Subject: New floor-mounted robot arm, 210 kg

We build industrial robots and sell them through system integrators, who put them into car body shops and foundry cells. They keep asking for a six-axis arm for heavy grippers and spot-welding guns, with its energy supply already fitted. Please design one. We expect to build 1,500 a year.

It must carry 210 kg and reach 2,700 mm from the upright axis to the centre of the wrist. It should serve the full circle around itself. We need at least 100 degrees a second on the three main axes and 150 on the wrist axes, and the arm should return to a point within 0.1 mm. Cells run three shifts, so the gearing should go 30,000 hours before anyone opens it.

The tool face is ISO 9409-1-125-6-M10. The feet stand on a steel plate 950 mm square, held by M24 anchors. Integrators move the arm by fork truck, with tines up to 150 x 70 mm. With its energy supply it may weigh 1,250 kg at most. The tool's power, signals, air and water run in nominal 70 corrugated hose, which our dealers stock. It must follow the tool without hanging loose or catching.

Our control cabinet stands beside the arm and supplies 400 V three-phase. The arm must meet IP65 and ISO 10218-1, and hold its load when the power fails.

This is a mid-priced product. Integrators compare quotes, but a stopped line costs them far more than the arm does.

We machine, paint and assemble in house. We buy from foundries, forges, sheet metal and plastics shops, gear cutters, electronics assemblers and the usual catalogue suppliers.

The designer's answer:

**What 210 kg asks of each axis**

I start with the arm stretched out level. I set the shoulder 350 mm ahead of the upright axis and 675 above the floor, the link arm at 1,155 and the forearm at 1,200 to the wrist centre, with the flange 223 beyond that. With the payload at the flange face, it pulls on A2 with 210 × 9.81 × 2.58 m = 5.3 kN m. The arm's own weight brings that to about 10.4 kN m by my estimate.

A 36 N m servo motor through 220:1 at 80% gives 6.3 kN m, so A2 needs help or a much larger drive. I add a counterbalancer between column and link arm. A coil spring is the obvious one, but the pull should stay nearly even: 21.2 kN upright and 25.5 kN after 224 mm of stroke. That is 19 N/mm, so the spring would have to be preloaded by about 1.1 m. Gas over oil does it in a 56 bore with a 40 rod: 1,206 mm² at 211 bar is 25.5 kN. At 85 degrees forward its lever is 194 mm, which gives 4.9 kN m and leaves 5.5 for the drive. Two bought accumulators hold the gas. A plug bursts at 300 bar, below their 330 rating. Barrel, eye and manifold are joined by threads and screws, without welds.

The same 180 mm square motor serves A1, A2 and A3. On A3 the payload asks 210 × 9.81 × 1.423 = 2.9 kN m, and forearm and wrist add about 1.4 by estimate, against a rated 4.9. On A1 the question is acceleration. The payload has 210 × 2.93² = 1,800 kg m², and the whole arm about 3,300, so the 14 kN m peak reaches full speed in half a second.

All six reducers are bought cycloidal units with preloaded main bearings and their own seals. They give most of the ratio, the stiffness and the joint bearing in one piece. The A2 carrier is held by sixteen M16 screws on a 240 circle. At about 130 kN each and a friction of 0.12 they hold 30 kN m, against a drive peak of 15.75.

**One arm on one side**

A forked link arm would be symmetrical, but it would enclose the shoulder and leave no free side for the A2 motor. I put a single link arm on one side and the motor on the other, coaxial with the reducer between them. The price is twist: the payload hangs about 0.3 m to the side of the link's middle, which makes 0.6 kN m. That is small beside the bending, and a closed hollow section takes both. At the waist, 254 × 202 mm with a 17 mm wall, the drive's peak torque makes about 20 MPa.

Base, column, link arm and wrist body are ductile iron, the wrist body austempered, for stiffness and damping near the floor and strength in the slim neck. The forearm is aluminium, because each kilogram at its front end costs A2 another 19 N m. At 1,500 a year and these sizes, sand casting suits all of them. It asks for split patterns, draft of 1 to 2 degrees, and 3 mm of stock on machined faces. Cores form the hollows that carry cables and oil. Both joint faces of the link arm are milled in one clamping, so the axes stay parallel.

**Three drives through one forearm**

The wrist motors are 126 mm square. Two side by side need 252 mm, and the forearm tube is 219 inside, so they cannot all sit at the wrist. Behind the elbow, two fit one above the other, 166 apart. A third between them would push the outer pair to 252 apart and enlarge their gears. So A4 and A5 are driven from the rear, and the A6 motor sits inside the tube, right behind the wrist.

The two long shafts are 32 × 2 tubes, 877 between splines. They whirl at about 6,700 rpm and run at 4,600 at most. A solid 32 bar would whirl at about 5,000, which is too close. Splined sockets at both ends take up misalignment.

At the wrist, 23-tooth pinions drive 60-tooth wheels. The A4 wheel turns its hollow reducer. A tube through it drives A5 by a mitre pair, and a shaft inside the tube takes A6 to the other side of the fork, along a spur train and into the flange's reducer. The wheels and mitre gears are case-hardened 16MnCr5. They are warmed and slid onto their keys, so no gear has to be pressed on inside a half-built wrist. Twin-lip seals part three oil rooms. No electric cable goes into the wrist gearing.

**Lines that turn with the arm**

Motor cable, data cable and tool lines rise through the hollow A1 reducer in a tube of 90 bore. Below it lies a slack coil, at least 1,040 mm of each line, so 185 degrees of turn twists them by no more than 178 degrees a metre.

A fixed stop would take a bite out of the circle. I use a trailing stop: a lug on the reducer pushes a steel block along a pocket in the base until its buffer lands, just past 185 degrees. At the drive's peak the force is 14,000 / 0.276 = 51 kN, or 18 MPa on a 44 × 64 buffer.

From the shoulder the tool hose climbs outside the link arm. Above the forearm its lines enter a folded sheet box, where the hose lies in a U round four acetal rollers on a sprung carriage. The carriage runs 400 mm and pays out 800, so the spring needs only half the stroke of a direct pull. The spring gives 90 N at rest and 420 N at full travel.

Motor wiring takes a separate harness. One board on the column reads all six resolvers, so a single data cable goes to the cabinet.

**Building and servicing it**

The column is lowered onto the base with the A1 reducer already in it, and screwed from below. Then come the A1 motor, the link arm with its reducer, and the A2 motor. Forearm and wrist are built and run on a bench, then craned on as one. The counterbalancer, harness and hose box follow. Each motor is held by four screws, each gear room has plugs to fill and drain it, and a hatch in the forearm reaches the A6 motor's plugs. The neck screws need an angle-head driver.

**Against the customer's list**

- Payload 210 kg: met for static torque at the flange face. Loads further out need a load diagram before release, and A3 has the least to spare: 0.6 kN m, or under 0.3 m.
- Reach 2,700 mm: met. It is 350 + 1,155 sin 85° + 1,200.7 = 2,701. A link arm of 1,150 would miss by 4, and going to 90 degrees would bring the balancer's piston to the end of its barrel. The 5 mm cost A2 10 N m for the payload.
- Full circle: met, 185 degrees either way.
- Speed: met. The slowest main axis makes 112 degrees a second and the slowest wrist axis 172, within the motors' rated speeds.
- Return within 0.1 mm: to be tested.
- 30,000 hours: to be tested. The ball bearing on the A5 tube, at an estimated 1.1 kN against 16.8, gives about 35,000 at full speed. The reducers' life needs their supplier's word.
- Tool face: met for screws, pin, the 80 mm recess and the rim of 160. The hose collar needs a seat of 200, so the rim is a step of 8 mm ahead of it. That moves the tool out by as much, and leaves no room for a second circle of screw holes, on 160.
- Plate and anchors: met. The feet measure 830 square, with eight 26 mm holes for the M24 anchors.
- Fork truck: met, with pockets of 176 × 96.
- Mass 1,250 kg: to be tested. It is specified at 1,205, which is my sum of the pieces. That leaves 45 for lines and oil, so the first arm gets weighed.
- Hose follows the tool: missed in some poses. Its holder meets the wrist from A5 = −89 degrees unless A6 turns it away first, and its collar touches at ±125. The controller has to bar those poses by a limit on A5 that depends on A6's angle, and not leave them to each program; the model has no such limit yet. With A4 and A6 both 350 degrees the same way, the hose winds 1.9 m round the forearm and needs about 1.2 m more, against 800 mm paid out. Their sum needs a limit too.
- Tool lines: not shown. Power, signals, air and water share a bundle of 32 mm, and a welding gun's lines have to be sized against it. The hose is drawn 70 outside. If the dealers' nominal 70 is thicker, the ball ring, outlet and hose box have to be widened for it.
- 400 V supply: met for the motors, all six wound for it. The cabinet must also hold their six inverters and give 24 V for brakes and resolver board, which the customer has yet to confirm.
- IP65: to be tested. So is foundry heat, once the customer names it.
- ISO 10218-1: missed at the stops, and the rest to be tested. The A1 stop holds a stalled drive, but the payload alone carries 4.2 kJ at full speed and a buffer takes about 0.3. As drawn, only the controller's limits and the brakes can stop that run, and stop and buffers are renewed after a crash. The buffers of A2 and A3 fall short in the same way. All three axes need absorbers for a full-speed run, on A1 3,300 × 2.15² / 2 = 7.6 kJ plus the drive's push; their stroke and seats have to be worked out. They take a stronger A1 stop in a longer pocket, and a longer barrel in the balancer, as A2 will run on past 90 degrees.
- Holding without power: each motor has a spring-applied brake. On A2 it must hold 5,500 / 220 = 25 N m, or 47 without the balancer's gas, and the motor's order has to say so. To be tested at full load.
- Price: not costed.

Two more places need watching. The blend between wrist neck and head sees an estimated 265 MPa at peak torque, still to be tested. Common ductile iron yields at about 250, and a broken neck drops the tool, so the wrist body is austempered iron of the 800 grade, which yields at 500. Three shifts repeat the 265 for years, so the blend's fatigue life has to be worked out before release. The foundry austempers it before we machine it. The base's deck and the column's balancer boss may hide small voids, so I section the first castings there.

The model below has no absorbers yet. They hold up its release, with the stronger A1 stop, the balancer's longer barrel, the load diagram and the blend's fatigue life.

design.py (build123d, millimetres) builds the pieces and their assembly, and ends with product, the parts list, where each made piece names the folder of its shop programs. Its other words: bodies: what moves as one, the first standing still; joins: how the copies of a body hold; joints: a tree, each at 0 in the pose drawn; stops: copies that meet at the end of a range; loops: pins that close a linkage; couples: gears, screws, belts and cables; followers: pushed along until they touch; springs: their two ends; cables: drawn only; order: each copy with the way it comes from, and how far; show: about six seconds of the product at work; stands: false if it is held, hung or bolted down; mounted: what a wall, door or bench holds; pushed: stays until it is moved on; yearly: how many are made in a year; spec: the ratings, loads, sizes and flows of such a product; drives: what moves each axis; tools: tool points with their payload; tolerances: datums, sizes and fits that matter, by piece. Part 1 of 5:

FILE: design.py
"""Six-axis arm, 210 kg at 2700 mm, with counterbalancer and hose package."""

import math
from bisect import bisect
from dataclasses import dataclass
from functools import cache
from itertools import accumulate

from build123d import *


# ---------------------------------------------------------------- standards

PITCH = {3: 0.5, 4: 0.7, 5: 0.8, 6: 1.0, 8: 1.25, 10: 1.5, 12: 1.75, 16: 2.0, 20: 2.5}  # ISO 261
CLEARANCE = {3: 3.4, 4: 4.5, 5: 5.5, 6: 6.6, 8: 9, 10: 11, 12: 13.5, 16: 17.5}  # ISO 273
HEAD = {3: (5.5, 2.5), 4: (7, 3), 5: (8.5, 4), 6: (10, 5), 8: (13, 6), 10: (16, 8), 12: (18, 10), 16: (24, 14)}  # ISO 4762: head, key
KEYWAY = {5: (5, 3.0, 2.3), 6: (6, 3.5, 2.8), 10: (8, 5.0, 3.3)}  # DIN 6885 by width: height, depth in shaft, depth in hub
CLINCH = {4: (5.4, 7.9, 2), 6: (8.7, 11, 4)}  # self-clinching nuts: shank, body, height
LEAD_IN = 0.6
LIP_LEADS = {20: 2, 30: 2.5, 40: 3, 50: 3.5, 130: 5.5}  # ISO 6194, by the largest shaft: how far under it the lead-in cone of a lip seal starts
PRESS = 0.03
SNUG = 0.012  # seats of ball bearings and bought gears, m5 and N7
PLAY = 0.05
PILOT_PLAY = 0.03  # pilots of motors and reducers, H7 on h6
STOCK = 3  # on cast faces that are machined
DRAFT, LEAST_DRAFT = 2, 1
BACKLASH = 0.08  # off each gear; the flanks are hobbed and hardened, not ground
CUT = Mode.SUBTRACT
ON_FLOOR = (Align.CENTER, Align.CENTER, Align.MIN)
WAYS = {"+X": (1, 0, 0), "-X": (-1, 0, 0), "+Y": (0, 1, 0), "-Y": (0, -1, 0), "+Z": (0, 0, 1), "-Z": (0, 0, -1)}
HERE, FLIP = Location(), Rot(180, 0, 0)
CENTRE = ((0, 0),)


# ---------------------------------------------------------------- places and patterns


def on(x, y, z, way):
    """A place whose z looks along way. Its x is the product's x, or y where it looks along x."""
    return Plane((x, y, z), x_dir=WAYS["+Y" if "X" in way else "+X"], z_dir=WAYS[way]).location


def up(z):
    return Pos(0, 0, z)


def polar(r, angle):
    return r * math.cos(math.radians(angle)), r * math.sin(math.radians(angle))


def circle_of(d, count, first=0):
    return tuple(polar(d / 2, first + 360 * k / count) for k in range(count))


def corners(u, v):
    return (u, v), (-u, v), (-u, -v), (u, -v)


def quartered(d, angles):
    return tuple(spot for angle in angles for spot in corners(*polar(d / 2, angle)))


def point(place, x=0, y=0, z=0):
    return [round(v, 4) for v in (place * Pos(x, y, z)).position]


def heading(place, sense=1):
    return [round(sense * v, 6) for v in Plane(place).z_dir]


@dataclass(frozen=True)
class Holes:
    """Holes that enter at a place and run against its z. tap: length of thread; fit: H7 with a lead-in; cored: what the casting leaves open;
    pointed: drilled in a jig, and ending in the drill's cone."""

    at: Location
    d: float
    depth: float
    spots: tuple = CENTRE
    tap: float = 0
    fine: float = 0
    fit: bool = False
    cored: float = 0
    through: bool = False
    pointed: bool = False

    @property
    def pitch(self):
        return self.fine or PITCH[self.d]

    @property
    def places(self):
        return [self.at * Pos(*spot) for spot in self.spots]


def faced(at, d, cored=0, spots=CENTRE, stock=STOCK):
    """A round face that is milled down to a place."""
    return Holes(at * up(stock), d, stock, spots, cored=cored)


@dataclass(frozen=True)
class Screws:
    """ISO 4762 screws, torqued and thread-locked; class 12.9 at the joints.
    at: the joint face, looking toward the heads; grip: what they clamp; sunk: depth of the counterbores."""

    at: Location
    d: int
    length: int
    grip: float
    spots: tuple = CENTRE
    sunk: float = 0

    @property
    def places(self):
        return [self.at * Pos(*spot, self.grip) for spot in self.spots]

    def clear(self, frame, low=0, high=None):
        at, top = frame.inverse() * self.at, self.grip if high is None else high
        sunk = self.sunk if high is None else 0
        bores = [Holes(at * up(top + sunk), HEAD[self.d][0] + 2, sunk, self.spots)] if sunk else []
        return bores + [Holes(at * up(top), CLEARANCE[self.d], top - low, self.spots, through=True)]

    def tapped(self, frame, wall=0):
        at, thread = frame.inverse() * self.at, math.ceil(self.length - self.grip + 2 * PITCH[self.d])
        if wall:
            return [Holes(at, self.d, wall, self.spots, tap=wall, through=True)]
        return [Holes(at, self.d, thread + math.ceil(2 * PITCH[self.d]), self.spots, tap=thread)]


@dataclass(frozen=True)
class Circlip:
    """DIN 471 on a shaft or DIN 472 in a bore of diameter d; it lies from z = 0 to t."""

    d: int
    t: float
    groove: float
    slot: float
    back: float
    lug: float
    hole: float
    gap: float

    def groove_at(self, z):
        """For a clip that lies from z up, and bears on the groove's upper wall."""
        return self.d, (self.groove - self.d) / 2, z + self.t - self.slot, z + self.t

    def groove_under(self, z):
        """For a clip that lies from z down, and bears on the groove's lower wall."""
        return self.groove_at(z + self.slot - 2 * self.t)


# ---------------------------------------------------------------- features


def turn(profile, at=HERE, mode=Mode.ADD):
    """Revolves corners (radius, z) or (radius, z, fillet) about the z of a place."""
    with BuildSketch() as outline:
        Polygon(*[corner[:2] for corner in profile], align=None)
        for r, z, radius in (corner for corner in profile if len(corner) > 2):
            fillet(outline.vertices().sort_by_distance((r, z, 0))[0], radius)
    revolve(at * (Plane.XZ * outline.face()), Axis(at), mode=mode)


def sleeve(outside, bore, low, high, edge=LEAD_IN):
    """The profile of a ring or a pin with its edges broken."""
    a, b = bore / 2, outside / 2
    if not edge:
        return [(a, low), (b, low), (b, high), (a, high)]
    inner = [(a + edge, high), (a, high - edge), (a, low + edge), (a + edge, low)] if bore else [(0, high), (0, low)]
    return [(b - edge, low), (b, low + edge), (b, high - edge), (b - edge, high), *inner]


def stepped(start, steps, bores=()):
    """The profile of a shaft from start through steps (diameter, up to z), bored likewise, with lead-ins at its ends."""
    def side(steps, lead):
        ends = [start, *(z for _, z in steps)]
        line = [(d / 2, z) for (d, high), low in zip(steps, ends) for z in (low, high)]
        (a, low), (b, high) = line[0], line[-1]
        return [(a + lead, low), (a, low + LEAD_IN), *line[1:-1], (b, high - LEAD_IN), (b + lead, high)]

    return side(steps, -LEAD_IN) + (side(bores, LEAD_IN)[::-1] if bores else [(0, steps[-1][1]), (0, start)])


def lip_lead(d, z, way, size=None):
    """The corners of the cone that starts at z, runs along way, and leads a lip seal onto a diameter. size: its depth and length."""
    deep, long = size or next((under / 2, under) for largest, under in LIP_LEADS.items() if d <= largest)
    return [(d / 2 - deep, z), (d / 2, z + way * long)][::way]


def pad(at, width, height, radius, depth, taper=0, mode=Mode.ADD):
    with BuildSketch(Plane(at)) as outline:
        RectangleRounded(width, height, radius)
    extrude(outline.sketch, depth, taper=taper, mode=mode)


def lug(outline, true_at, *depths):
    """Rises from a sketch on the parting with the least draft, and has the sketch's size at a height."""
    grown = outline.face().outer_wire().offset_2d(true_at * math.tan(math.radians(LEAST_DRAFT)), Kind.INTERSECTION)
    for depth in depths:
        add(Solid.extrude_taper(Face(grown), outline.face().normal_at() * depth, LEAST_DRAFT))


def ridge(at, reach):
    """Drafts a flat end at a place, whose x is the pull, to both sides of the parting."""
    drop = reach * math.tan(math.radians(LEAST_DRAFT))
    with BuildSketch(Plane(at * Plane.XZ.location)) as outline:
        Polygon((0, 0), (reach, -drop), (reach, 10), (-reach, 10), (-reach, -drop), align=None)
    extrude(outline.sketch, reach, both=True, mode=CUT)


def drill(groups):
    tools = []
    for holes in groups:
        r, lead = holes.d / 2, LEAD_IN * holes.fit
        core = r - holes.pitch / 2 if 0 < holes.tap < holes.depth else r
        wall = [(r + lead, 0), (r, -lead)] if lead else [(r, 0)]
        wall += [(r, -holes.tap), (core, -holes.tap)] if core < r else []
        tip = 0.6 * core if holes.pointed else 0.36 * core * (core < r and not holes.through)
        profile = [(0, 0), *wall, (core, -holes.depth), (0, -holes.depth - tip)]
        tool = Solid.revolve(Face(Wire.make_polygon([(u, 0, z) for u, z in profile])), 360, Axis.Z)
        tools += [tool.moved(place) for place in holes.places]
    if tools:
        add(tools, mode=CUT)


def groove(d, depth, low, high, at=HERE):
    turn(sleeve(*sorted((d - depth, d + 2 * depth), reverse=True), low, high, 0), at, CUT)


def keyway(bore, width, low, high):
    reach = bore / 2 + KEYWAY[width][2]
    with Locations((reach / 2, 0, low)):
        Box(reach, width, high - low, align=ON_FLOOR, mode=CUT)


def key_place(d, width, z):
    """The floor of a shaft's key seat: z looks out along the shaft's +x, x runs along the shaft."""
    return Plane((d / 2 - KEYWAY[width][1], 0, z), x_dir=(0, 0, 1), z_dir=(1, 0, 0)).location


def key_seat(d, key, z, mode=CUT):
    width, length = key
    with BuildSketch(Plane(key_place(d, width, z))) as outline:
        SlotOverall(length, width)
    extrude(outline.sketch, KEYWAY[width][0], mode=mode)


def flank(module, teeth, r):
    """Half the angle, in degrees, that a 20 degree involute tooth spans at radius r."""
    pitch, pressure = module * teeth / 2, math.radians(20)
    there = math.acos(min(pitch * math.cos(pressure) / r, 1))
    return math.degrees((math.pi * module / 2 - BACKLASH) / (2 * pitch) + math.tan(pressure) - pressure - math.tan(there) + there)


def tip_d(module, teeth):
    return module * (teeth + 2)


def cut_teeth(module, teeth, low, high):
    """Cuts the gaps of a spur gear into its blank; a tooth stands on +x."""
    pitch = module * teeth / 2
    root, top = pitch - 1.25 * module, pitch + 1.1 * module
    foot = max(pitch * math.cos(math.radians(20)), root)
    curve = [polar(r, flank(module, teeth, r) - 180 / teeth) for r in (foot, (2 * foot + top) / 3, top)]
    start = polar(root, flank(module, teeth, foot) - 180 / teeth)
    with BuildSketch() as gap:
        with BuildLine():
            for side in (1, -1):
                ThreePointArc(*[(u, side * v) for u, v in curve])
                if foot > root:
                    Line((start[0], side * start[1]), (curve[0][0], side * curve[0][1]))
            Line(start, (start[0], -start[1]))
            Polyline(curve[2], (top + module, 0), (curve[2][0], -curve[2][1]))
        make_face()
    tool = Solid.extrude(gap.face(), (0, 0, high - low))
    add([tool.moved(up(low) * Rot(0, 0, (k + 0.5) * 360 / teeth)) for k in range(teeth)], mode=CUT, clean=False)


def spline_outline(module, teeth):
    """The hole for a splined shaft, with PLAY between the flanks."""
    pitch = module * teeth / 2
    side = [(r, flank(module, teeth, r) + math.degrees(PLAY / 2 / pitch)) for r in (pitch + module * h for h in (-1, -0.5, 0, 0.55, 1.1))]
    return [polar(r, 360 * k / teeth + way * angle) for k in range(teeth) for way in (-1, 1) for r, angle in side[::-way]]


# ---------------------------------------------------------------- sculpted bodies


def section(x, y0, y1, z0, z1, n, *swell):
    """The outline across X at x: y0 to y1 wide on the parting, z0 to z1 high, with draft. n: 2 an ellipse, 6 nearly square.
    swell: (y0, y1, z0, z1) of a round belly that is blended in."""
    y, half, count, edges = (y0 + y1) / 2, (y1 - y0) / 2, 24 if swell else 14, []
    for high, belly in ((z1, swell[3:4]), (z0, swell[2:3])):
        lean, fine = min(math.tan(math.radians(2 * DRAFT)) * abs(high), 0.6 * half), []
        for k in range(401):
            t = k * math.pi / 400
            rise = math.sin(t) ** (2 / n) if 0 < k < 400 else 0
            across = y + (half - lean * rise) * math.copysign(abs(math.cos(t)) ** (2 / n), math.cos(t))
            height = abs(high) * rise
            if swell:
                other = abs(belly[0]) * math.sqrt(max(1 - ((2 * across - swell[0] - swell[1]) / (swell[1] - swell[0])) ** 2, 0)) * (rise > 0)
                blend = 0.25 * height + 1e-9
                height = max(height, other) + max(blend - abs(height - other), 0) ** 2 / (4 * blend)
            fine.append(Vector(x, across, math.copysign(height, high)))
        run = [0, *accumulate((b - a).length for a, b in zip(fine, fine[1:]))]
        spots = [(bisect(run, s := run[-1] * k / count) - 1, s) for k in range(1, count)]
        points = [fine[0], *(fine[i] + (fine[i + 1] - fine[i]) * ((s - run[i]) / (run[i + 1] - run[i])) for i, s in spots), fine[-1]]
        ways = [Vector(0, -lean, way * high).normalized() * (run[-1] / count) for way in (1, -1)]
        edges.append(Edge.make_spline(points, ways, parameters=list(range(count + 1)), scale=False))
    return Wire(edges)


def even(rows, count):
    """Rows at even steps, on curves that pass through the given ones without overshoot."""
    steps = [math.hypot(b[0] - a[0], max(abs(v - u) for u, v in zip(a[1:5], b[1:5]))) for a, b in zip(rows, rows[1:])]
    rates = [[(v - u) / h for u, v in zip(a, b)] for a, b, h in zip(rows, rows[1:], steps)]
    slopes = [rates[0], *([2 * p * q / (p + q) if p * q > 0 else 0 for p, q in zip(a, b)] for a, b in zip(rates, rates[1:])), rates[-1]]
    for i in range(count):
        s, k = i * sum(steps) / (count - 1), 0
        while k < len(steps) - 1 and s > steps[k]:
            s, k = s - steps[k], k + 1
        t, h = s / steps[k], steps[k]
        yield [(1 + 2 * t) * (1 - t) ** 2 * a + t * (1 - t) ** 2 * h * p + t * t * (3 - 2 * t) * b + t * t * (t - 1) * h * q
               for a, b, p, q in zip(rows[k], rows[k + 1], slopes[k], slopes[k + 1])]


def inset(rows, wall):
    """The rows of the room inside a wall."""
    return [tuple(v + wall * sign for v, sign in zip(row, (0, 1, -1, 1, -1, 0, 1, -1, 1, -1))) for row in rows]


def body(rows, at=Plane.XY, count=24):
    """A smooth solid along the X of a plane, parted on that plane."""
    return Solid.make_loft([at * section(*row) for row in even(rows, count)])


# ---------------------------------------------------------------- sheet metal


@dataclass(frozen=True)
class Sheet:
    """A flat of thickness t on z = 0, its outline anticlockwise. walls: (edge, angle, height or further corners), bent up at a radius of t.
    relief: the bends stop so far short of the corners, and the walls close them. radius: the larger one that thick plate needs."""

    t: float
    outline: tuple
    walls: tuple = ()
    relief: float = 0
    radius: float = 0

    @property
    def inside(self):
        return self.radius or self.t

    def bends(self):
        """For each wall: where its bend starts (x along the edge, y inward), length, angle, where the wall lies, and its corners there."""
        for edge, angle, shape in self.walls:
            before, a, b, after = (Vector(*self.outline[(edge + k) % len(self.outline)]) for k in (-1, 0, 1, 2))
            start, length = Plane(a, x_dir=b - a, z_dir=(0, 0, 1)).location * Pos(self.relief, 0), (b - a).length - 2 * self.relief
            far = shape if isinstance(shape, tuple) else ((0, shape), (length, shape))
            if self.relief:
                p, q = (self.relief + self.t * math.tan(math.radians((b - a).get_angle(side)) / 2) - 0.25 for side in (a - before, after - b))
                far = ((-p, 0), (-p, shape), (length + q, shape), (length + q, 0))
            lies = start * up(self.t + self.inside) * Rot(-angle, 0, 0) * up(-self.t - self.inside)
            yield start, length, angle, lies, [(0, 0), *((u, -v) for u, v in far), (length, 0)]


def octagon(width, height, corner):
    """A rectangle about the origin with its corners cut off."""
    u, v = width / 2, height / 2
    half = (u, corner - v), (u, v - corner), (u - corner, v), (corner - u, v)
    return (*half, *((-x, -y) for x, y in half))


def fold(sheet):
    with BuildSketch() as flat:
        Polygon(*sheet.outline, align=None)
    extrude(flat.sketch, sheet.t, dir=(0, 0, 1))
    for start, length, angle, lies, outline in sheet.bends():
        with BuildSketch(Plane(start * Plane.XZ.location)) as rim:
            Rectangle(length, sheet.t, align=Align.MIN)
        revolve(rim.sketch, Axis((start * up(sheet.t + sheet.inside)).position, -Plane(start).x_dir), angle)
        with BuildSketch(Plane(lies)) as wall:
            Polygon(*outline, align=None)
        extrude(wall.sketch, sheet.t, dir=Plane(lies).z_dir)


# ================================================================ sizes

# ---------------------------------------------------------------- axes

SHOULDER_OUT, SHOULDER_HIGH = 350, 675
LINK_LENGTH = 1155
FOREARM_DROP, FOREARM_LENGTH = 41, 1200
FLANGE_OUT = 223
SHOULDER = Pos(SHOULDER_OUT, 0, SHOULDER_HIGH)
ELBOW = SHOULDER * up(LINK_LENGTH)
WRIST = ELBOW * Pos(FOREARM_LENGTH, 0, -FOREARM_DROP)

# ---------------------------------------------------------------- joint faces

DECK, SEAM = 228, 350  # z of the base's top and the column's underside
A1_MOTOR_HIGH = 480
CUP_FLOOR, HUB_FACE, HUB_BACK = 35, -55, -215  # y at the shoulder
HEAD_FACE, HEAD_FLOOR, BARREL_FACE, A3_MOTOR_FACE = -170, -200, -125, 70  # y at the elbow
FOREARM_REAR, FOREARM_FRONT = -198, 766  # x from A3
WRIST_REAR, RING_REAR, RING_FRONT, NECK_REAR = FOREARM_FRONT - FOREARM_LENGTH, -351, -308, -232  # x from the wrist's centre
NOSE_FACE, FLANGE_BACK = 158, 197
A5_FACE, CHEEK_IN, CHEEK_OUT = 76, 80, 122  # y on the reducer's side of the wrist
HEAD_SIDE, OVAL_IN, TRAIN_FLOOR, OVAL_OUT = -64, -66, -91, -112  # y on the cover's side


# ---------------------------------------------------------------- bought drives


@dataclass(frozen=True)
class Motor:
    """An AC servo motor: flange face on z = 0, shaft along +z, plugs on +y. A shaft without a key is splined."""

    side: int
    length: int
    flange: int
    pilot: int
    bolt_circle: int
    bolt: int
    shaft: int
    shaft_length: int
    key: tuple
    stator: int

    @property
    def spots(self):
        return circle_of(self.bolt_circle, 4, 45)


MAIN_MOTOR = Motor(180, 240, 16, 130, 200, 12, 32, 58, (10, 40), 150)
WRIST_MOTOR = Motor(126, 235, 12, 110, 130, 8, 20, 32, (), 96)
SPIGOT = 4  # height of the motors' and reducers' pilots
# z inside a motor
MOTOR_BEARINGS, MOTOR_STACK, MOTOR_BRAKE, MOTOR_RESOLVER = (-22, -200), (-145, -35), (-184, -155), (-222, -204)
PLUG_Z, PLUG_APART, PLUG_RISE, PLUG_REACH, PLUG_D = -192, 18, 17, 42, 26


@dataclass(frozen=True)
class Reducer:
    """A cycloidal reducer: the carrier's face on z = 0, the rest along +z. spur: teeth on its two cranks, if it has a spur stage."""

    at: Location
    body: int
    length: int
    flange: int
    flange_from: int
    flange_to: int
    carrier: int
    pilot: int
    bore: int
    posts: tuple
    post: int
    spur: int = 0

    @property
    def room(self):
        """Where the discs lie."""
        return round(0.40 * self.length), round(0.72 * self.length)

    @property
    def race(self):
        return (self.body + self.carrier) // 2

    @property
    def cranks(self):
        return circle_of(INPUT_MODULE * (INPUT_TEETH + self.spur), 2) if self.spur else ()


# Gearing
INPUT_MODULE, INPUT_TEETH, CRANK_D, ECCENTRIC_D, SPUR_WIDTH, SPUR_GAP = 1.5, 18, 30, 44, 16, 1.5
A1_MODULE, A1_PINION_TEETH, A1_WHEEL_TEETH = 2.5, 20, 100
WRIST_MODULE, PINION_TEETH, WHEEL_TEETH, TRAIN_TEETH = 2, 23, 60, 28
A1_CYCLO, A2_CYCLO, A3_CYCLO, A4_CYCLO, A5_CYCLO, A6_CYCLO = 40, 44, 54, 59, 59, 119
A1_MOTOR_BACK = A1_MODULE * (A1_PINION_TEETH + A1_WHEEL_TEETH) / 2
SHAFT_OFFSET = WRIST_MODULE * (PINION_TEETH + WHEEL_TEETH) / 2
TRAIN_STEP = WRIST_MODULE * TRAIN_TEETH

A1 = Reducer(on(0, 0, DECK, "+Z"), 420, 130, 486, 42, SEAM - DECK, 330, 180, 132, circle_of(240, 8), 44)
A2 = Reducer(SHOULDER * on(0, 0, 0, "-Y"), 325, 115, 384, 25, -HUB_FACE, 280, 130, 56, quartered(180, [58]), 48, spur=90)
A3 = Reducer(ELBOW * on(0, HEAD_FACE, 0, "+Y"), 270, 105, 326, 20, BARREL_FACE - HEAD_FACE, 232, 120, 40, quartered(150, [58]), 40, spur=72)
A4 = Reducer(WRIST * on(NECK_REAR, 0, 0, "-X"), 190, 100, 244, 42, NECK_REAR - RING_FRONT, 152, 90, 56, circle_of(108, 8), 18)
A5 = Reducer(WRIST * on(0, A5_FACE, 0, "+Y"), 190, 72, 236, CHEEK_OUT - A5_FACE, 64, 156, 104, 44, circle_of(126, 16, 11.25), 14)
A6 = Reducer(WRIST * on(FLANGE_BACK, 0, 0, "-X"), 160, 48, 206, 9, FLANGE_BACK - NOSE_FACE, 126, 63, 28, circle_of(80, 8), 14)
REDUCERS = {"A1": A1, "A2": A2, "A3": A3, "A4": A4, "A5": A5, "A6": A6}

A1_MOTOR = on(-A1_MOTOR_BACK, 0, A1_MOTOR_HIGH, "-Z") * Rot(0, 0, 180)
A2_MOTOR = SHOULDER * on(0, CUP_FLOOR, 0, "-Y") * Rot(0, 0, 90)
A3_MOTOR = ELBOW * on(0, A3_MOTOR_FACE, 0, "-Y") * Rot(0, 0, -90)
A4_MOTOR = ELBOW * on(FOREARM_REAR, 0, SHAFT_OFFSET - FOREARM_DROP, "+X") * Rot(0, 0, -90)
A5_MOTOR = ELBOW * on(FOREARM_REAR, 0, -SHAFT_OFFSET - FOREARM_DROP, "+X") * Rot(0, 0, -90)
A6_MOTOR = WRIST * on(WRIST_REAR, 0, 0, "+X") * Rot(0, 0, -90)  # inside the forearm

# ---------------------------------------------------------------- base

BASE_HALF, FOOT_CORNER, FOOT_HIGH, SKIRT_LOW, BASE_WALL = 415, 310, 32, 12, 12
BASE_LOW, BASE_TOP = (SKIRT_LOW, 392, 285, 396), (200, 272, 150, 378)  # z, x in the middle, x at the corners, y
BASE_TUBE, BASE_TUBE_BORE, DECK_THICK = 340, 304, 32
FORK_POCKET, FORK_Y, FORK_Z = (176, 96), 274, 128
WINDOW_SILL = 96
TOWER_REAR, TOWER_FRONT, TOWER_HALF, TOWER_TOP = -392, -280, 156, 320
ANCHOR_D, ANCHOR_FACE, ANCHORS = 26, 48, corners(374, 312) + corners(312, 374)  # for M24
FOOT_PIN_D, FOOT_PINS, SILL_HOLES = 20, corners(343, 343), ((290, 50), (290, -50))
TOWER_ROOM, TOWER_ROOM_Z = (268, 188), 134
CABLE_DOOR, CABLE_DOOR_Z = (170, 130), 115
CABLE_TUBE_D, CABLE_TUBE_BORE, CABLE_TUBE_TOP = 100, 90, 406
GUARD_D, GUARD_BORE, GUARD_HEAD, GUARD_SPIGOT = 94, 76, 12, 20  # a bell mouth in each end of the cable tube
DECK_R, DRAIN_R, DRAIN_Z = 180.5, 61, 211  # the A1 oil leaves beside the cable tube, for a plug in the window
# The trailing stop of A1 lies in a pocket of the tower. The lug on the reducer's ring pushes it along, until a buffer lands just past 185 deg.
# It holds the drive's peak torque: 50 kN, 18 MPa on a buffer, half of what bends the nose. From full speed the controller's limits and the
# brakes stop A1; beyond a buffer's 0.3 kJ the nose bends before the tower breaks, and stop and buffers are renewed.
STOP_BODY, STOP_NOSE, STOP_THICK, STOP_TRAVEL = (48, 80), (82, 36), 71.5, 64
STOP_BUFFER, STOP_LIP, STOP_PLAY, STOP_CORNER = (44, 64, 30), 20, 0.5, 8  # the lip is the wall under the nose
STOP = Pos(-338, 0, TOWER_TOP - STOP_THICK - STOP_PLAY)
STOP_POCKET = (STOP_BODY[0] + STOP_PLAY, STOP_BODY[1] + 2 * (STOP_BUFFER[2] + STOP_TRAVEL))  # milled, as is the tower's top
LUG_REACH, LUG_WIDE, LUG_THICK, LUG_BULB = 298, 36, 30, 44
STOP_BUFFERS = [STOP * on(0, side * STOP_BODY[1] / 2, STOP_THICK / 2, way) for side, way in ((1, "+Y"), (-1, "-Y"))]
STOP_COVER, STOP_COVER_AT = Sheet(4.76, octagon(114, 2 * TOWER_HALF, 6)), Pos(-308, 0, TOWER_TOP)

# ---------------------------------------------------------------- column

# x; z from, to; toward -y from, to; fullness
TRUNK = [(-516, 580, 635, -22, 170, 3.5), (-495, 545, 668, -40, 200, 4), (-445, 515, 676, -70, 208, 5), (-330, 440, 672, -125, 195, 5),
         (-220, 392, 672, -180, 172, 5), (-90, 385, 696, -218, 142, 4.5), (30, 385, 738, -226, 100, 4), (130, 385, 812, -215, 50, 3.5),
         (240, 384, 835, -185, 20, 3.2), (350, 418, 850, -150, 14, 3.2), (440, 470, 820, -118, 14, 3.2), (505, 545, 770, -90, 14, 3.2)]
TRUNK_ROOM = [(-488, 562, 650, -24, 176, 4), (-445, 533, 659, -53, 188, 5), (-405, 505, 658, -72, 186, 5), (-330, 458, 657, -109, 180, 5),
              (-220, 410, 657, -164, 157, 5),
              (-90, 402, 674, -202, 126, 4.5), (30, 402, 710, -210, 83, 4), (130, 402, 780, -199, 33, 3.5), (240, 402, 816, -168, 10, 3.2),
              (350, 436, 832, -133, 8, 3.2)]
FOOT_SHOULDER, FOOT_CROWN = 402, 468
DRUM_D, DRUM_WIDE, CUP_D, HUB_ROOM = 424, 122, 340, 404
OIL_ROOM_D, OIL_ROOM_TOP, COLUMN_FLOOR = 372, 388, 412
WELL = [(-269, -115), (-90, -115), (102, -24), (98, 147), (-268, 147), (-272, 0)]
HOSE_DOOR, HOSE_DOOR_AT = (182, 102), on(-378, 0, 484, "-Y") * Rot(0, 0, -10)
DOOR_RIB, DOOR_RIB_AT = (60, 56, 9, 174), (-293, 0, 449)  # along the door's front edge, for the harness's clamp
BOX_PAD, BOX_DOOR, BOX_PAD_AT = (196, 156), (140, 120), (-305, 192, 570)
BRACKET_X, BRACKET_Y, BRACKET_Z = -120, -236, 398
PIVOT_X, PIVOT_Z, PIVOT_FACE, PIVOT_CORE, BALANCER_Y = -447, 605, -222, 42, -265
A2_CORE = 60
# The link arm's lug meets a buffer 2 deg beyond each end of A2: the square one leaning back, the round one leaning forward.
BUFFER, ROUND_BUFFER = (50, 50, 32), (50, 32, 10)
A2_LUG_Y = -88  # the middle of the lug, and of the square buffer in its way
A2_BUFFER = SHOULDER * on(236, A2_LUG_Y, -5, "-Z") * Rot(-LEAST_DRAFT, 0, 0)
REAR_HORN, REAR_HORN_THICK = SHOULDER * Rot(0, 171, 0) * Pos(236, -95, 5), 44
ROUND_BUFFER_AT = REAR_HORN * Rot(LEAST_DRAFT, 0, 0)

# ---------------------------------------------------------------- link arm

HEAD_R, HUB_R, LINK_WALL = 165, 192, 17
# z; toward -y from, to; x from, to; fullness
LINK = [(-70, 120, 360, -165, 196, 3.4), (10, 112, 378, -200, 214, 3.4), (135, 128, 396, -192, 202, 3.4), (270, 164, 410, -165, 181, 3.4),
        (400, 178, 416, -143, 158, 3.4), (535, 182, 414, -128, 142, 3.4), (670, 182, 404, -122, 134, 3.4), (800, 182, 384, -122, 132, 3.5),
        (935, 180, 352, -133, 138, 3.8), (1070, 177, 316, -153, 156, 4.2),
        *((LINK_LENGTH + z, 177, 298 - z / 6, -x, x, 4.5) for x, z in (polar(HEAD_R, angle) for angle in (0, 15, 30, 45, 60, 72, 83)))]
HOOD = [(-152, -34), (-112, 14), (-55, 54), (40, 70), (125, 48), (190, 8), (240, -60)]  # x, z of the lip over the cable's mouth
CRANK, EAR_R, EAR_OUT, EAR_IN, EYE_GAP = 200, 58, -362, -165, 64
RECESS_D, RECESS_NOTCH = 250, (140, 148)  # the notch's diameter, and its reach from A3
HOOD_BOSS, HEAD_BOSS = on(-12, -262, 56, "-Y"), on(0, -228, LINK_LENGTH - 136, "-Y")  # seats of the harness's clamps
A2_ROOM_FLOOR, DISH_FLOOR = -152, -174  # y of the wall behind the A2 oil, inside and outside
FLUTE, FLUTE_R = [(270, -414), (540, -405), (810, -386)], 60  # z, y of the groove's floor
CLAMP_PADS = [(180, -406), (875, -376)]  # z, y
A2_LUG_ANGLE = -68
# The lug under the head meets a buffer 2 deg beyond each end of A3: length, height, corner, depth, and its angle behind the link's middle
HEAD_LUG, HEAD_LUG_ANGLE = (98, 48, 10, 68), 6.5

# ---------------------------------------------------------------- forearm

TUBE_D, TUBE_MOUTH, BARREL_D = 245, 204, 336
# x; the keel's z from, to; toward -y from, to; fullness; the tube's z from, to; toward -y from, to
FOREARM = [(FOREARM_REAR - STOCK, -212, 148, -68, 68, 9, -80, 140, -30, 30), (-100, -206, 160, -68, 68, 8, -80, 150, -30, 30),
           (0, -199, 163, -68, 68, 7, -80, 155, -30, 60), (110, -190, 150, -67, 67, 6, -80, 150, -56, 108),
           (235, -180, 119, -66, 66, 5, -88, 119, -112, 116), (380, -169, 91, -64, 64, 4, -132, 91, -119, 119),
           (520, -161, 80, -62, 62, 2.6, -160, 80, -120, 120), (640, -163.5, 81.5, -60, 60, 2, -163.5, 81.5, -122.5, 122.5),
           (FOREARM_FRONT + STOCK, -163.5, 81.5, -60, 60, 2, -163.5, 81.5, -122.5, 122.5)]
FOREARM_END_WALL, FOREARM_FLANGE, MOTOR_CORE = 24, 34, 70
TUBE_FROM, TUBE_ROOM_D, KEEL_ROOM_WIDE = 520, 219, 110
KEEL_ROOM = [(FOREARM_REAR + FOREARM_END_WALL, -198), (TUBE_FROM, -146), (TUBE_FROM, 34), (60, 148),
             (FOREARM_REAR + FOREARM_END_WALL, 139)]  # x, z
BELLY_ROOM = [(0, -24), (100, -24), (104, 0), (97, 140), (91, 285), (46, 400), (0, 400)]  # radius, length back from the tube
OIL_WALL = (-40, -28)  # y
OIL_CHANNEL, OIL_CHANNEL_END = (20, A3.body + 18), -94  # cast above and below the A3 case, from the oil room to its plugs
BOX_LOW, CROSSBAR, REAR_POST_X, FRONT_POST_X = 200, 40, -168, 208
TOP_LUG_Z, TOP_LUG_D, TOP_LUG_WIDE = 160, 50, 56
HARNESS_X, HARNESS_SEAT = 290, 112
ARM_HOSE_CLAMP = ELBOW * on(405, -108, 62, "+Z") * Rot(0, 0, 50)
# A hand hole on the far side, for the A6 motor's plugs and to guide the drive shafts; its cover is bedded in sealant
HATCH, HATCH_DOOR, HATCH_PAD = ELBOW * on(500, 128, -FOREARM_DROP, "+Y"), (120, 80), (164, 120)
HATCH_COVER = Sheet(3.42, octagon(HATCH_PAD[0] - 2, HATCH_PAD[1] - 2, 12))
HATCH_ENTRY, HATCH_ENTRY_D, HATCH_CABLES = HATCH * Pos(-34, 0), 36, ((10, 6), (6, -7))  # power and resolver: diameter, place
A3_BUFFER_R, A3_BUFFER_Y = 214, -146
A3_LUG_FACE = A3_BUFFER_Y - BUFFER[1] / 2 + 2
A3_LUG_SPOTS = tuple(polar(194 if k % 2 else 220, 1 + 5 * k) for k in range(5))  # tapped for stops that shorten the range
A3_BUFFERS = [ELBOW * Rot(0, -angle, 0) * on(A3_BUFFER_R, A3_BUFFER_Y, 0, way) * Rot(side * LEAST_DRAFT, 0, 0)
              for angle, side, way in ((-8, -1, "-Z"), (30, 1, "+Z"))]

# ---------------------------------------------------------------- wrist

NECK_FLANGE_D, NECK_FLANGE, NECK_D, WAIST_D, WRIST_HEAD_D, WRIST_ROOM_D = 152, 16, 118, 98, 146, 132
NECK_BLEND, BLEND_RELIEF = 12, 7  # the neck's blend into the head, and the fork's room for it at the A5 axis
CHEEK_D, A5_RANGE = 238, 125
GEAR_ROOM, TRAIN_CORE = (80, 62), 58  # in the fork's nose and its oval cheek
OVAL = [(-92, 0), (-85, 31), (-66, 58), (-35, 79), (5, 86), (50, 77), (95, 68), (130, 58), (151, 35), (156, 0)]  # x, z of the cover's upper half
COVER_SPOTS = tuple((x, side * z) for x, z in ((-66, 38), (3, 70), (75, 57), (137, 36)) for side in (1, -1))
COVER_CROWN = [(-STOCK, 1.0), (12, 0.95), (22, 0.82), (28, 0.55)]  # height, share of the outline
COVER_ROOM = [(-STOCK, 0.68), (10, 0.64), (18, 0.5)]
OVAL_MIDDLE = 32


# ---------------------------------------------------------------- wrist drive


@dataclass(frozen=True)
class Mitre:
    """A mitre gear: apex at the origin, hub toward +z."""

    module: float
    teeth: int
    face: int
    bore: int
    key: int
    front: int
    back: int
    hub: int


# The mitre gears are warmed to 150 C and slide on without a press. Their spacers are chosen to set the mesh.
LARGE_MITRE, SMALL_MITRE = Mitre(3, 30, 12, 35, 10, 38, 71, 52), Mitre(2.5, 20, 10, 15, 5, 20, 42, 25)
B6002, B6007, B6812, B6906 = (15, 32, 9), (35, 62, 14), (60, 78, 10), (30, 47, 9)  # ISO 15: bore, outside, width
B6212, B5008 = (60, 110, 22), (40, 68, 38)
B32004, CUP_WIDTH, CUP_BORE, CUP_ANGLE = (20, 42, 15), 12, 32.8, 14  # ISO 355 3CC
B6002_LAND = B6002[0] + 0.32 * (B6002[1] - B6002[0])
NEEDLE, TUBE_NEEDLE, TUBE_RACE = (15, 21, 12), (40, 50, 20), (35, 40, 20)  # HK 1512, NK 40/20, IR 35 x 40 x 20
NEEDLE_SEAT = NEEDLE[1] - 0.018  # N6
SHIM, PINION_SHIM, TRAIN_SHIM, MITRE_SHIM = 0.5, (20, 28), (22, 32), (15, 21)  # DIN 988, chosen to close a pair of bearings or to set a mesh
PINION_SEAL, A3_SEAL, FORK_SEAL, TUBE_SEAL = (20, 42, 7), (35, 52, 7), (60, 72, 8), (CABLE_TUBE_D, 120, 12)  # lip seals: bore, outside, width
A2_SEAL, COUPLING_SEAL = (48, 72, 8), (32, 52, 7)
# Seals with two opposed lips part the wrist's three oil rooms: round the A5 tube, inside it, and on the first cross shaft.
# A shaft that meets its seal unseen has a lead-in cone; the seals of pinions and fork go on in the open, over a fitting sleeve.
NECK_SEAL, SHAFT_SEAL, CROSS_SEAL = (42, 55, 7), (18, 24, 3), (20, 32, 7)
A2_SEAL_IN, COUPLING_SEAL_IN = 9, 17  # from the motor's flange
CLIP_15, CLIP_20 = Circlip(15, 1, 14.3, 1.1, 2.2, 3.6, 1.7, 3.3), Circlip(20, 1.2, 19, 1.3, 2.6, 4, 2, 3.6)
CLIP_30, CLIP_35 = Circlip(30, 1.5, 28.6, 1.6, 3.5, 5, 2, 4.2), Circlip(35, 1.5, 33, 1.6, 3.9, 5.6, 2.5, 5)
CLIP_32, CLIP_47 = Circlip(32, 1.2, 33.7, 1.3, 3.2, 5.4, 2.5, 6.6), Circlip(47, 1.75, 49.5, 1.85, 4.4, 6.4, 2.5, 7.3)
THIN, THICK, PLATE = 2.28, 6.35, 9.53  # stock sheet
# At peak torque the mitre gears' keys bear 89 and 93 MPa. The spur wheels and the A6 coupling are warmed to 150 C too, which opens them
# 1.6 times their interference or more, and slide onto their keys up to a shoulder.
WHEEL_KEY, TUBE_KEY, SMALL_KEY = (6, 12), (10, 25), (5, 20)
WHEEL_KEY_IN, TUBE_KEY_IN, SMALL_KEY_IN = 8, 13.5, 11  # from a shaft's end to its key's middle
WHEEL_WIDTH, A4_WHEEL_X, A5_WHEEL_X, GEAR_FLOOR, A4_SLEEVE_D = 16, -357, -376, -382, 50
# Each pinion stands in two taper roller bearings, back to back on a rib of the housing. A spacer and a shim lie between their cones;
# the shim is chosen to the measured rib, and sets the preload.
# They act 35.6 apart: at rated torque the front one of A4 takes 1.0 kN, and lasts over 100000 h at full speed.
PINION_REAR, PINION_RIB, PINION_RIB_BORE = -510, 15, 36
PINION_CUPS = (GEAR_FLOOR - CUP_WIDTH - PINION_RIB, GEAR_FLOOR - CUP_WIDTH)  # x of the rib's faces
PINION_BEARING_Z, PINION_JOURNAL = PINION_CUPS[0] - B32004[2] - PINION_REAR, PINION_CUPS[1] + B32004[2] - PINION_REAR
# Wrist motors and pinions end in short involute splines, 20 x 1 x 18, which take up misalignment in greased sockets.
SPLINE, SPLINE_D, SPLINE_LENGTH, SPLINE_NECK = (1, 18), 19.8, 18, 12
SPLINE_BORE, SPLINE_SOCKET, FUNNEL, END_PLAY = 16.2, 22, (28, 4), 0.4
COUPLING_D, COUPLING_LENGTH = COUPLING_SEAL[0], 44
COUPLING_GAP = WRIST_MOTOR.shaft_length + END_PLAY - SPLINE_SOCKET  # from a motor's flange
# The drive shafts are thin tubes, 877 between their splines: they whirl at 6700 rpm, and run at 4600 at most.
DRIVE_SHAFT_BORE, DRIVE_SEAT_D, DRIVE_SEAT = 28, 28.4, COUPLING_LENGTH - SPLINE_SOCKET - 2
DRIVE_SHAFT_IN = COUPLING_LENGTH - DRIVE_SEAT  # from a socket's mouth
DRIVE_SHAFT_LENGTH = FOREARM_LENGTH + PINION_REAR + SPLINE_SOCKET - END_PLAY - FOREARM_REAR - COUPLING_GAP - 2 * DRIVE_SHAFT_IN
TUBE_REAR, TUBE_FRONT, TUBE_BODY, TUBE_BORE, A5_WHEEL_BORE = A5_WHEEL_X - 2, -SMALL_MITRE.back - 2.5, 34.8, 20, 32
TUBE_LENGTH = TUBE_FRONT - TUBE_REAR
# At rated torque each bearing of the A5 tube takes 1.1 kN: the ball bearing, which locates it, lasts 35000 h at full speed.
TUBE_BEARINGS = (NECK_REAR + SPIGOT + THIN, -101)  # x of their rear faces
TUBE_COLLAR = (TUBE_BEARINGS[0] + B6007[2] - TUBE_REAR, TUBE_BEARINGS[1] - TUBE_REAR)  # from, to along the tube: both bearings stop on it
WHEEL_SHOULDER, TUBE_JOURNAL = A5_WHEEL_X + WHEEL_WIDTH - TUBE_REAR, TUBE_COLLAR[0] - 20
NECK_SEAL_FLOOR, NECK_BORE, NECK_ROOM_REAR = -203, 51, -199
RETAINER, RETAINER_SEAT = (54, A4.pilot - 0.5, THIN), SPIGOT + 2.5
TUBE_FLOAT = 0.2
TUBE_SHOULDER = TUBE_BEARINGS[0] + B6007[2] + TUBE_FLOAT
# A ball bearing on the coupling, held by a shoulder and a circlip on each ring, locates the A6 shaft both ways in the input housing.
COUPLING_BEARING_X, COUPLING_BEARING_BORE, COUPLING_FUNNEL = -400, 43, 24
COUPLING_SHOULDER = COUPLING_BEARING_X - WRIST_REAR - COUPLING_GAP
A6_SHAFT_REAR = WRIST_REAR + WRIST_MOTOR.shaft_length + 1
A6_SHAFT_LENGTH = -SMALL_MITRE.front - A6_SHAFT_REAR
A6_SHAFT_BODY = (WRIST_REAR + COUPLING_GAP + COUPLING_LENGTH - A6_SHAFT_REAR, A6_SHAFT_LENGTH - 40)  # from, to along the shaft
MITRE_SHIM_Z = -SMALL_MITRE.back - SHIM - A6_SHAFT_REAR
CROSS_BEARINGS, TRAIN_FACE = (46, 77), (94, 110)  # toward -y
CROSS_JOURNAL, CROSS_SPACER = CROSS_BEARINGS[1] + B6002[2], CROSS_BEARINGS[1] - CROSS_BEARINGS[0] - B6002[2]
SLEEVE_ENDS, SLEEVE_SHOULDER, FORK_BEARING = (42, 90), (-HEAD_SIDE, 69), 79
A6_APEX = 2 * TRAIN_STEP

ALONG = WRIST * on(0, 0, 0, "+X")
PINIONS = [WRIST * on(PINION_REAR, 0, side * SHAFT_OFFSET, "+X") * Rot(0, 0, side * 90) for side in (1, -1)]
REAR_ROTORS = [pinion * up(FOREARM_REAR - FOREARM_LENGTH - PINION_REAR) for pinion in PINIONS]
DRIVE_SHAFTS = [rotor * up(COUPLING_GAP + DRIVE_SHAFT_IN) for rotor in REAR_ROTORS]
SHAFT_SOCKETS = [shaft * end * up(-DRIVE_SHAFT_IN) for shaft in DRIVE_SHAFTS for end in (HERE, up(DRIVE_SHAFT_LENGTH) * FLIP)]
PINION_BEARINGS = [pinion * up(x - PINION_REAR) * way for pinion in PINIONS for x, way in zip(PINION_CUPS, (FLIP, HERE))]
PINION_SHIMS = [pinion * up(PINION_BEARING_Z - SHIM) for pinion in PINIONS]
PRELOAD_SHIMS = [place * FLIP for place in PINION_BEARINGS[::2]]
A5_TUBE, A6_SHAFT, COUPLING_BEARING = ALONG * up(TUBE_REAR), ALONG * up(A6_SHAFT_REAR), ALONG * up(COUPLING_BEARING_X)
A5_TURN = Rot(0, 0, 180 / LARGE_MITRE.teeth)
CROSS_SHAFTS = [WRIST * on(x, 0, 0, "-Y") * Rot(0, 0, 180 / SMALL_MITRE.teeth) for x in (0, A6_APEX)]
IDLER = WRIST * on(TRAIN_STEP, TRAIN_FLOOR, 0, "-Y") * Rot(0, 0, 180 / TRAIN_TEETH - 180 / SMALL_MITRE.teeth)
# The load on the idler bearing's inner ring stands still: the ring slides onto its pin (g6), between a shoulder and a circlip.
IDLER_PIN_ENDS, IDLER_BEARING_Z = (-17, 18), 6
IDLER_CLIP_Z = IDLER_BEARING_Z + B6002[2]
TRAIN_BEARINGS = [shaft * up(z) for shaft in CROSS_SHAFTS for z in CROSS_BEARINGS]
TRAIN_CLIPS = [*(shaft * up(CROSS_JOURNAL + SHIM) for shaft in CROSS_SHAFTS), IDLER * up(IDLER_CLIP_Z)]
A1_WHEEL = (A1.length + 4, A1.length + 24)
A1_PINION = A1_MOTOR * Rot(0, 0, 180 / A1_PINION_TEETH)
# The pinions' hubs are warmed to 120 C to slide onto the main motors' shafts, so that no force passes through the motors' bearings.
SLEEVE_FROM, SLEEVE_TO, SLEEVE_D, PINION_BORE = 6, 60, A2_SEAL[0], MAIN_MOTOR.shaft - SNUG
KEYWAY_RELIEF = (41, 56, 64)  # diameter, from, to: the undercut that the A1 pinion's keyway runs out into
A1_PINION_FACE = (A1_MOTOR_HIGH - DECK - A1_WHEEL[1] - 1, A1_MOTOR_HIGH - DECK - A1_WHEEL[0] + 1)
A1_JOURNAL = (52, 52 + B6212[2])  # a bearing in the column, close to the teeth, takes the A1 pinion's load

# ---------------------------------------------------------------- counterbalancer

# Oil on the rod's side of the piston, against nitrogen: 176 bar with the link arm upright, 211 bar after 224 of stroke at A2 = 85,
# where it takes 4900 of the 10400 N m that weight and payload ask of A2.
BALANCER_LENGTH = math.hypot(SHOULDER_OUT - CRANK - PIVOT_X, SHOULDER_HIGH - PIVOT_Z)
BALANCER_TILT = math.degrees(math.atan2(SHOULDER_HIGH - PIVOT_Z, SHOULDER_OUT - CRANK - PIVOT_X))
REAR_EYE = on(PIVOT_X, BALANCER_Y, PIVOT_Z, "-Y") * Rot(0, 0, BALANCER_TILT)
ROD_EYE = REAR_EYE * Pos(BALANCER_LENGTH, 0) * Rot(0, 0, 180)
CRANK_PIN = SHOULDER * on(-CRANK, BALANCER_Y, 0, "-Y")
CYLINDER = Pos(PIVOT_X, BALANCER_Y, PIVOT_Z) * Rot(0, -BALANCER_TILT, 0) * on(0, 0, 0, "+X")
REAR_EYE_SIZE, ROD_EYE_SIZE = (70, 76.2, 80, 74), (48, 38.1, 44, 84)  # radius, thickness, width and length of the stub
EYE_HALF, EYE_BORE = B5008[2] / 2, B5008[1] - 0.04  # P7
EYE_FLOAT = 0.3  # of the rod eye's bearing along the crank pin, so that the pin's flange seats first
BORE_D, BARREL_OUT, ROD_D = 56, 72, 40
MANIFOLD_AT, MANIFOLD_THICK, MANIFOLD_D, MANIFOLD_BAR, BARREL_SEAT, GLAND_BORE = 330, 38.1, 104, (44, 276), 10, 58

# Nothing is welded: a flange screws onto each end of the honed barrel, and draws its spigot into the eye or the manifold.
BARREL_AT, BARREL_SPIGOT, BARREL_PITCH, BARREL_THREAD = REAR_EYE_SIZE[3] - BARREL_SEAT, 68, 2, 18
BARREL_LENGTH = MANIFOLD_AT + BARREL_SEAT - BARREL_AT
BARREL_THREADS = ((BARREL_SEAT, BARREL_SEAT + BARREL_THREAD), (BARREL_LENGTH - BARREL_SEAT - BARREL_THREAD, BARREL_LENGTH - BARREL_SEAT))
BARREL_FLANGE, BARREL_CIRCLE, FLANGE_GAP = 16, 88, 1
REAR_FLANGE, FRONT_FLANGE = CYLINDER * up(REAR_EYE_SIZE[3] + FLANGE_GAP), CYLINDER * up(MANIFOLD_AT - FLANGE_GAP - BARREL_FLANGE)
SEAL_LEAD = (1.5, 2.6)  # 30 deg, on barrel, rod and A6 shaft
PISTON_AT, PISTON_LENGTH, PISTON_PILOT = 70, 30, 3
ROD_AT = PISTON_AT + PISTON_LENGTH - PISTON_PILOT
ROD_LENGTH = round(BALANCER_LENGTH - ROD_EYE_SIZE[3] - ROD_AT, 2)
MANIFOLD, GLAND, ROD = (CYLINDER * up(z) for z in (MANIFOLD_AT, MANIFOLD_AT + MANIFOLD_THICK, ROD_AT))
GLAND_FLANGE, GLAND_NOSE, NOSE_D, BELLOWS_LENGTH = 14, 36, 58, 110
ACCUMULATOR_D, ACCUMULATOR_OFF, GAUGE_OFF = 130, 104, 80
BONDED_SEAL, SPOT_FACE = (16.7, 19.3, 24, 1.5), 0.5  # M16: bore of the lip, bore of the ring, outside, thickness
ACCUMULATOR_STUD, PISTON_FLOOR = 12, 18.5
ACCUMULATOR_HEXAGON, ACCUMULATOR_BORE = (36, 14), 8  # across flats and height; the oil's way through stud and hexagon
ACCUMULATOR_PORTS = [MANIFOLD * on(0, side * ACCUMULATOR_OFF, SPOT_FACE, "-Z") for side in (1, -1)]
BONDED_SEALS = [CYLINDER * on(0, 0, PISTON_AT + PISTON_FLOOR, "-Z"), *ACCUMULATOR_PORTS]
GAUGE, OIL_VALVE = (MANIFOLD * on(-MANIFOLD_BAR[0] / 2, side * GAUGE_OFF, MANIFOLD_THICK / 2, "-X") for side in (1, -1))
GALLERIES = [MANIFOLD * on(0, side * MANIFOLD_BAR[1] / 2, MANIFOLD_THICK / 2, way) for side, way in ((1, "+Y"), (-1, "-Y"))]
CORD, GROOVE_WIDTH, GROOVE_DEPTH = 3, 4, 2.45  # ISO 3601 O-rings
GLAND_GROOVE, BARREL_GROOVE = -6, BARREL_LENGTH - BARREL_SEAT / 2  # z of their middles
# Sliding seals
CUP, BAND, WIPER, SLIDE_GAP = (5, 6.3), (1.55, 9.7), (4, 4), 0.3  # depth and width of the grooves, ISO 5597, 10766 and 6195
PISTON_CUP_Z, PISTON_BAND_Z, ROD_CUP_Z, ROD_BANDS_Z, WIPER_Z = 4, 16, 5, (-8, 17), 30
# The eye's own shank screws into the rod. The rod is held by its flats, and the eye is drawn to 350 N m on its shoulder, about 70 kN
# against a pull of 25.5, with thread lock and a set screw.
ROD_THREAD, ROD_RELIEF, ROD_FLATS = (24, 2, 32), 4, (36, 13)  # diameter, pitch, length; undercut; across flats, length
EYE_SHANK = (ROD_EYE_SIZE[3], ROD_EYE_SIZE[3] + ROD_THREAD[2])  # from, to along the eye's x
SET_SCREW, SET_SCREW_AT = (6, 6), ROD * on(ROD_FLATS[0] / 2, 0, ROD_LENGTH - 8, "+X")
BURST_BAR, VESSEL_BAR = 300, 330  # a bursting disc in the upper gallery lets go before the accumulators' rating is reached
CRANK_PIN_SEAT, CRANK_PIN_END = BALANCER_Y - EAR_OUT - 12, 58

# ---------------------------------------------------------------- electrical boxes

PANEL_LEAN, PANEL_HIGH, PANEL_TOP_X, BOX_LAP = 18, 288, -440, 26
PACKING = (16, 240, 1.5)  # a rubber strip between each cheek and the cast tower
PANEL_HALF = TOWER_HALF + PACKING[2] - THIN
PANEL = Pos(PANEL_TOP_X, 0, TOWER_TOP - THIN + 0.5) * Rot(0, PANEL_LEAN, 0) * on(-2 * THIN, 0, -PANEL_HIGH, "+X")
PANEL_REACH = TOWER_REAR + BOX_LAP - PANEL_TOP_X
PANEL_FOOT = PANEL_REACH + polar(PANEL_HIGH, PANEL_LEAN)[1]
PANEL_CHEEK = (polar(PANEL_FOOT, 90 - PANEL_LEAN), (PANEL_HIGH - 2, PANEL_REACH / math.cos(math.radians(PANEL_LEAN))))
CONNECTOR_BOX = Sheet(THIN, ((-PANEL_HALF, 0), (PANEL_HALF, 0), (PANEL_HALF, PANEL_HIGH), (-PANEL_HALF, PANEL_HIGH)),
                      ((1, 90, PANEL_CHEEK), (3, 90, tuple((PANEL_HIGH - u, v) for u, v in PANEL_CHEEK[::-1])),
                       (2, 90 - PANEL_LEAN, PANEL_REACH), (0, 90 + PANEL_LEAN, PANEL_FOOT - BOX_LAP - 2)))
SOCKETS = {name: (d, PANEL * on(y, high, 0, "-Z"))
           for name, d, y, high in (("Motor", 50, 52, 86), ("Data", 24, 0, 138), ("Supply", 50, -34, 76))}
SOCKET_FLANGE, SOCKET_TAIL = 4, 18

RDC = on(*BOX_PAD_AT, "+Y") * Rot(0, 0, 180)  # the resolver box
RDC_SIZE, RDC_HIGH, RDC_FLOOR, RDC_WALL, RDC_MIDDLE, RDC_BOSSES = (212, 200), 66, 8, 7, Pos(0, 18), corners(94, 88)
RDC_LID, RDC_GASKET = (Sheet(t, octagon(RDC_SIZE[0] - 4, RDC_SIZE[1] - 4, 4)) for t in (3.42, 2))
GASKET_WINDOWS, GASKET_SQUEEZED = (((0, 0), (180, 168)),), 1.6
RDC_RIM = RDC * RDC_MIDDLE * up(RDC_HIGH)
RDC_LID_AT = RDC_RIM * up(GASKET_SQUEEZED)
WINDOW_CORNER = 6
RDC_WINDOWS = (((0, 11), (126, 14)), ((0, -30), (126, 52)))  # middle, size: for the signal plugs, for the motor connector
BOARD, BOARD_THICK, STANDOFF, STANDOFF_THREAD, BOARD_SPOTS = (160, 76), 1.6, 10, 6, corners(74, 30)
BOARD_AT = RDC * Pos(0, 60, RDC_FLOOR + STANDOFF)  # its sockets face the lid
BOARD_PLUGS = [(x, 4) for x in range(-51, 52, 17)]  # data, then the resolvers of A1 to A6
DATA_D, RESOLVER_D = 8, 6  # their cables
STANDOFF_STUDS = Screws(BOARD_AT * up(-STANDOFF), 3, STANDOFF_THREAD, 0, BOARD_SPOTS)
GROMMET_SPOTS = [(x, RDC_WINDOWS[0][0][1]) for x, _ in BOARD_PLUGS]
JUNCTION, JUNCTION_FLANGE = RDC * Pos(*RDC_WINDOWS[1][0], RDC_FLOOR), (168, 4)
# Earth points of base, connector box, resolver box and link arm: masked bare, with a serrated washer under the lug
EARTH_POINTS = [on(TOWER_FRONT - BASE_WALL, 100, 194, "-X") * Rot(0, 0, 90), PANEL * Pos(112, 190, THIN) * Rot(0, 0, -90),
                RDC * Pos(88, 60, RDC_FLOOR) * Rot(0, 0, -90), SHOULDER * HOOD_BOSS * Pos(-26, -12) * Rot(0, 0, -90)]
EARTH_WASHER = (6.4, 11, 0.7)  # DIN 6798
EARTH_LUGS = [place * up(EARTH_WASHER[2]) for place in EARTH_POINTS]

# ---------------------------------------------------------------- hose package

HOSE_D, HARNESS_D, LINES_D, CLAMP_RISE, CLAMP_WIDE, CLAMP_SPOTS = 70, 44, 32, 20, 40, ((0, 11), (0, -11))
BRACKET_RADIUS, BRACKET_HIGH = 15, 45
BRACKET_BEND = BRACKET_RADIUS + THICK
HOSE_BRACKET = Sheet(THICK, ((-48, -274), (48, -274), (48, -BRACKET_BEND), (-48, -BRACKET_BEND)), ((2, 90, BRACKET_HIGH - BRACKET_BEND),),
                     radius=BRACKET_RADIUS)
BRACKET = Pos(BRACKET_X, BRACKET_Y, BRACKET_Z - 16)
CLAMP_PLATE = Sheet(PLATE, ((-22, -54), (22, -54), (22, 66), (-22, 66)))
CLAMP_PLATES = [SHOULDER * on(0, y, z, "-Y") * Rot(0, 0, 90) for z, y in CLAMP_PADS]
HOSE_CLAMPS = [BRACKET * Pos(0, -246, THICK), *(plate * Pos(0, 40, PLATE) for plate in CLAMP_PLATES), ARM_HOSE_CLAMP]
# The harness is clamped on both sides of each loop, and at the column's door, where it passes behind the lower accumulator.
DOOR_CLAMP = Pos(DOOR_RIB_AT[0] - DOOR_RIB[0] / 2, 0, DOOR_RIB_AT[2]) * Rot(0, 0, DRAFT) * on(0, -150, 0, "-X") * Rot(0, 0, 180)
HOOD_CLAMP, HEAD_CLAMP = (SHOULDER * boss * Rot(0, 0, 90) for boss in (HOOD_BOSS * Pos(22, 0), HEAD_BOSS))
HARNESS_CLAMPS = [BRACKET * Pos(0, -144, THICK), ELBOW * Pos(HARNESS_X, 0, HARNESS_SEAT) * Rot(0, 0, 90), DOOR_CLAMP, HOOD_CLAMP, HEAD_CLAMP]
# The cables through A1 are clamped under the base's roof and over the cable tube. Between, 1040 to 1110 of each lie in a slack coil,
# which winds up and lets out as A1 turns: 185 deg twist them by 178 deg a metre at the very most
MOTOR_CABLE_D, LOOP_RISE = 24, HOSE_D / 2 + CLAMP_RISE
STAR_HOLES = {LINES_D: (0, -14), MOTOR_CABLE_D: (0, 18), DATA_D: (23, 6)}  # places in a clamp's rubber star, by diameter
LOOP_RADIUS = 8
LOOP_BEND = LOOP_RADIUS - THICK
LOOP_BRACKET = Sheet(THICK, ((-22, LOOP_BEND), (50, LOOP_BEND), (50, 28), (-22, 28)), ((0, 90, 44 - LOOP_BEND),), radius=LOOP_RADIUS)
LOOP_BRACKET_AT = Pos(LOOP_RISE + 2 * THICK, 0, COLUMN_FLOOR) * Rot(0, 0, -90) * Pos(-28, 0)
LOOP_CLAMPS = [on(-230, -30, BASE_TOP[0] - BASE_WALL, "-Z") * Rot(0, 0, 15), on(LOOP_RISE, 0, COLUMN_FLOOR + 36, "-X") * Rot(0, 0, -90)]
STARS = [clamp * on(0, 0, LOOP_RISE, "+X") * Rot(0, 0, angle) for clamp, angle in zip(LOOP_CLAMPS, (180, -90))]

BOX = ELBOW * up(BOX_LOW)
BOX_REAR, BOX_FRONT, BOX_NEAR, BOX_FAR, BOX_CORNER, BOX_WALL = -260, 390, -118, 298, 105, 122


def box_outline(grow=0):
    rear, front, near, far, corner = BOX_REAR - grow, BOX_FRONT + grow, BOX_NEAR - grow, BOX_FAR + grow, BOX_CORNER + grow / 2
    return (rear + corner, near), (front, near), (front, far), (rear + corner, far), (rear, far - corner), (rear, near + corner)


RETURN_BOX = Sheet(THIN, box_outline(), tuple((edge, 90, BOX_WALL) for edge in (3, 5, 4, 1, 0, 2)), 3)
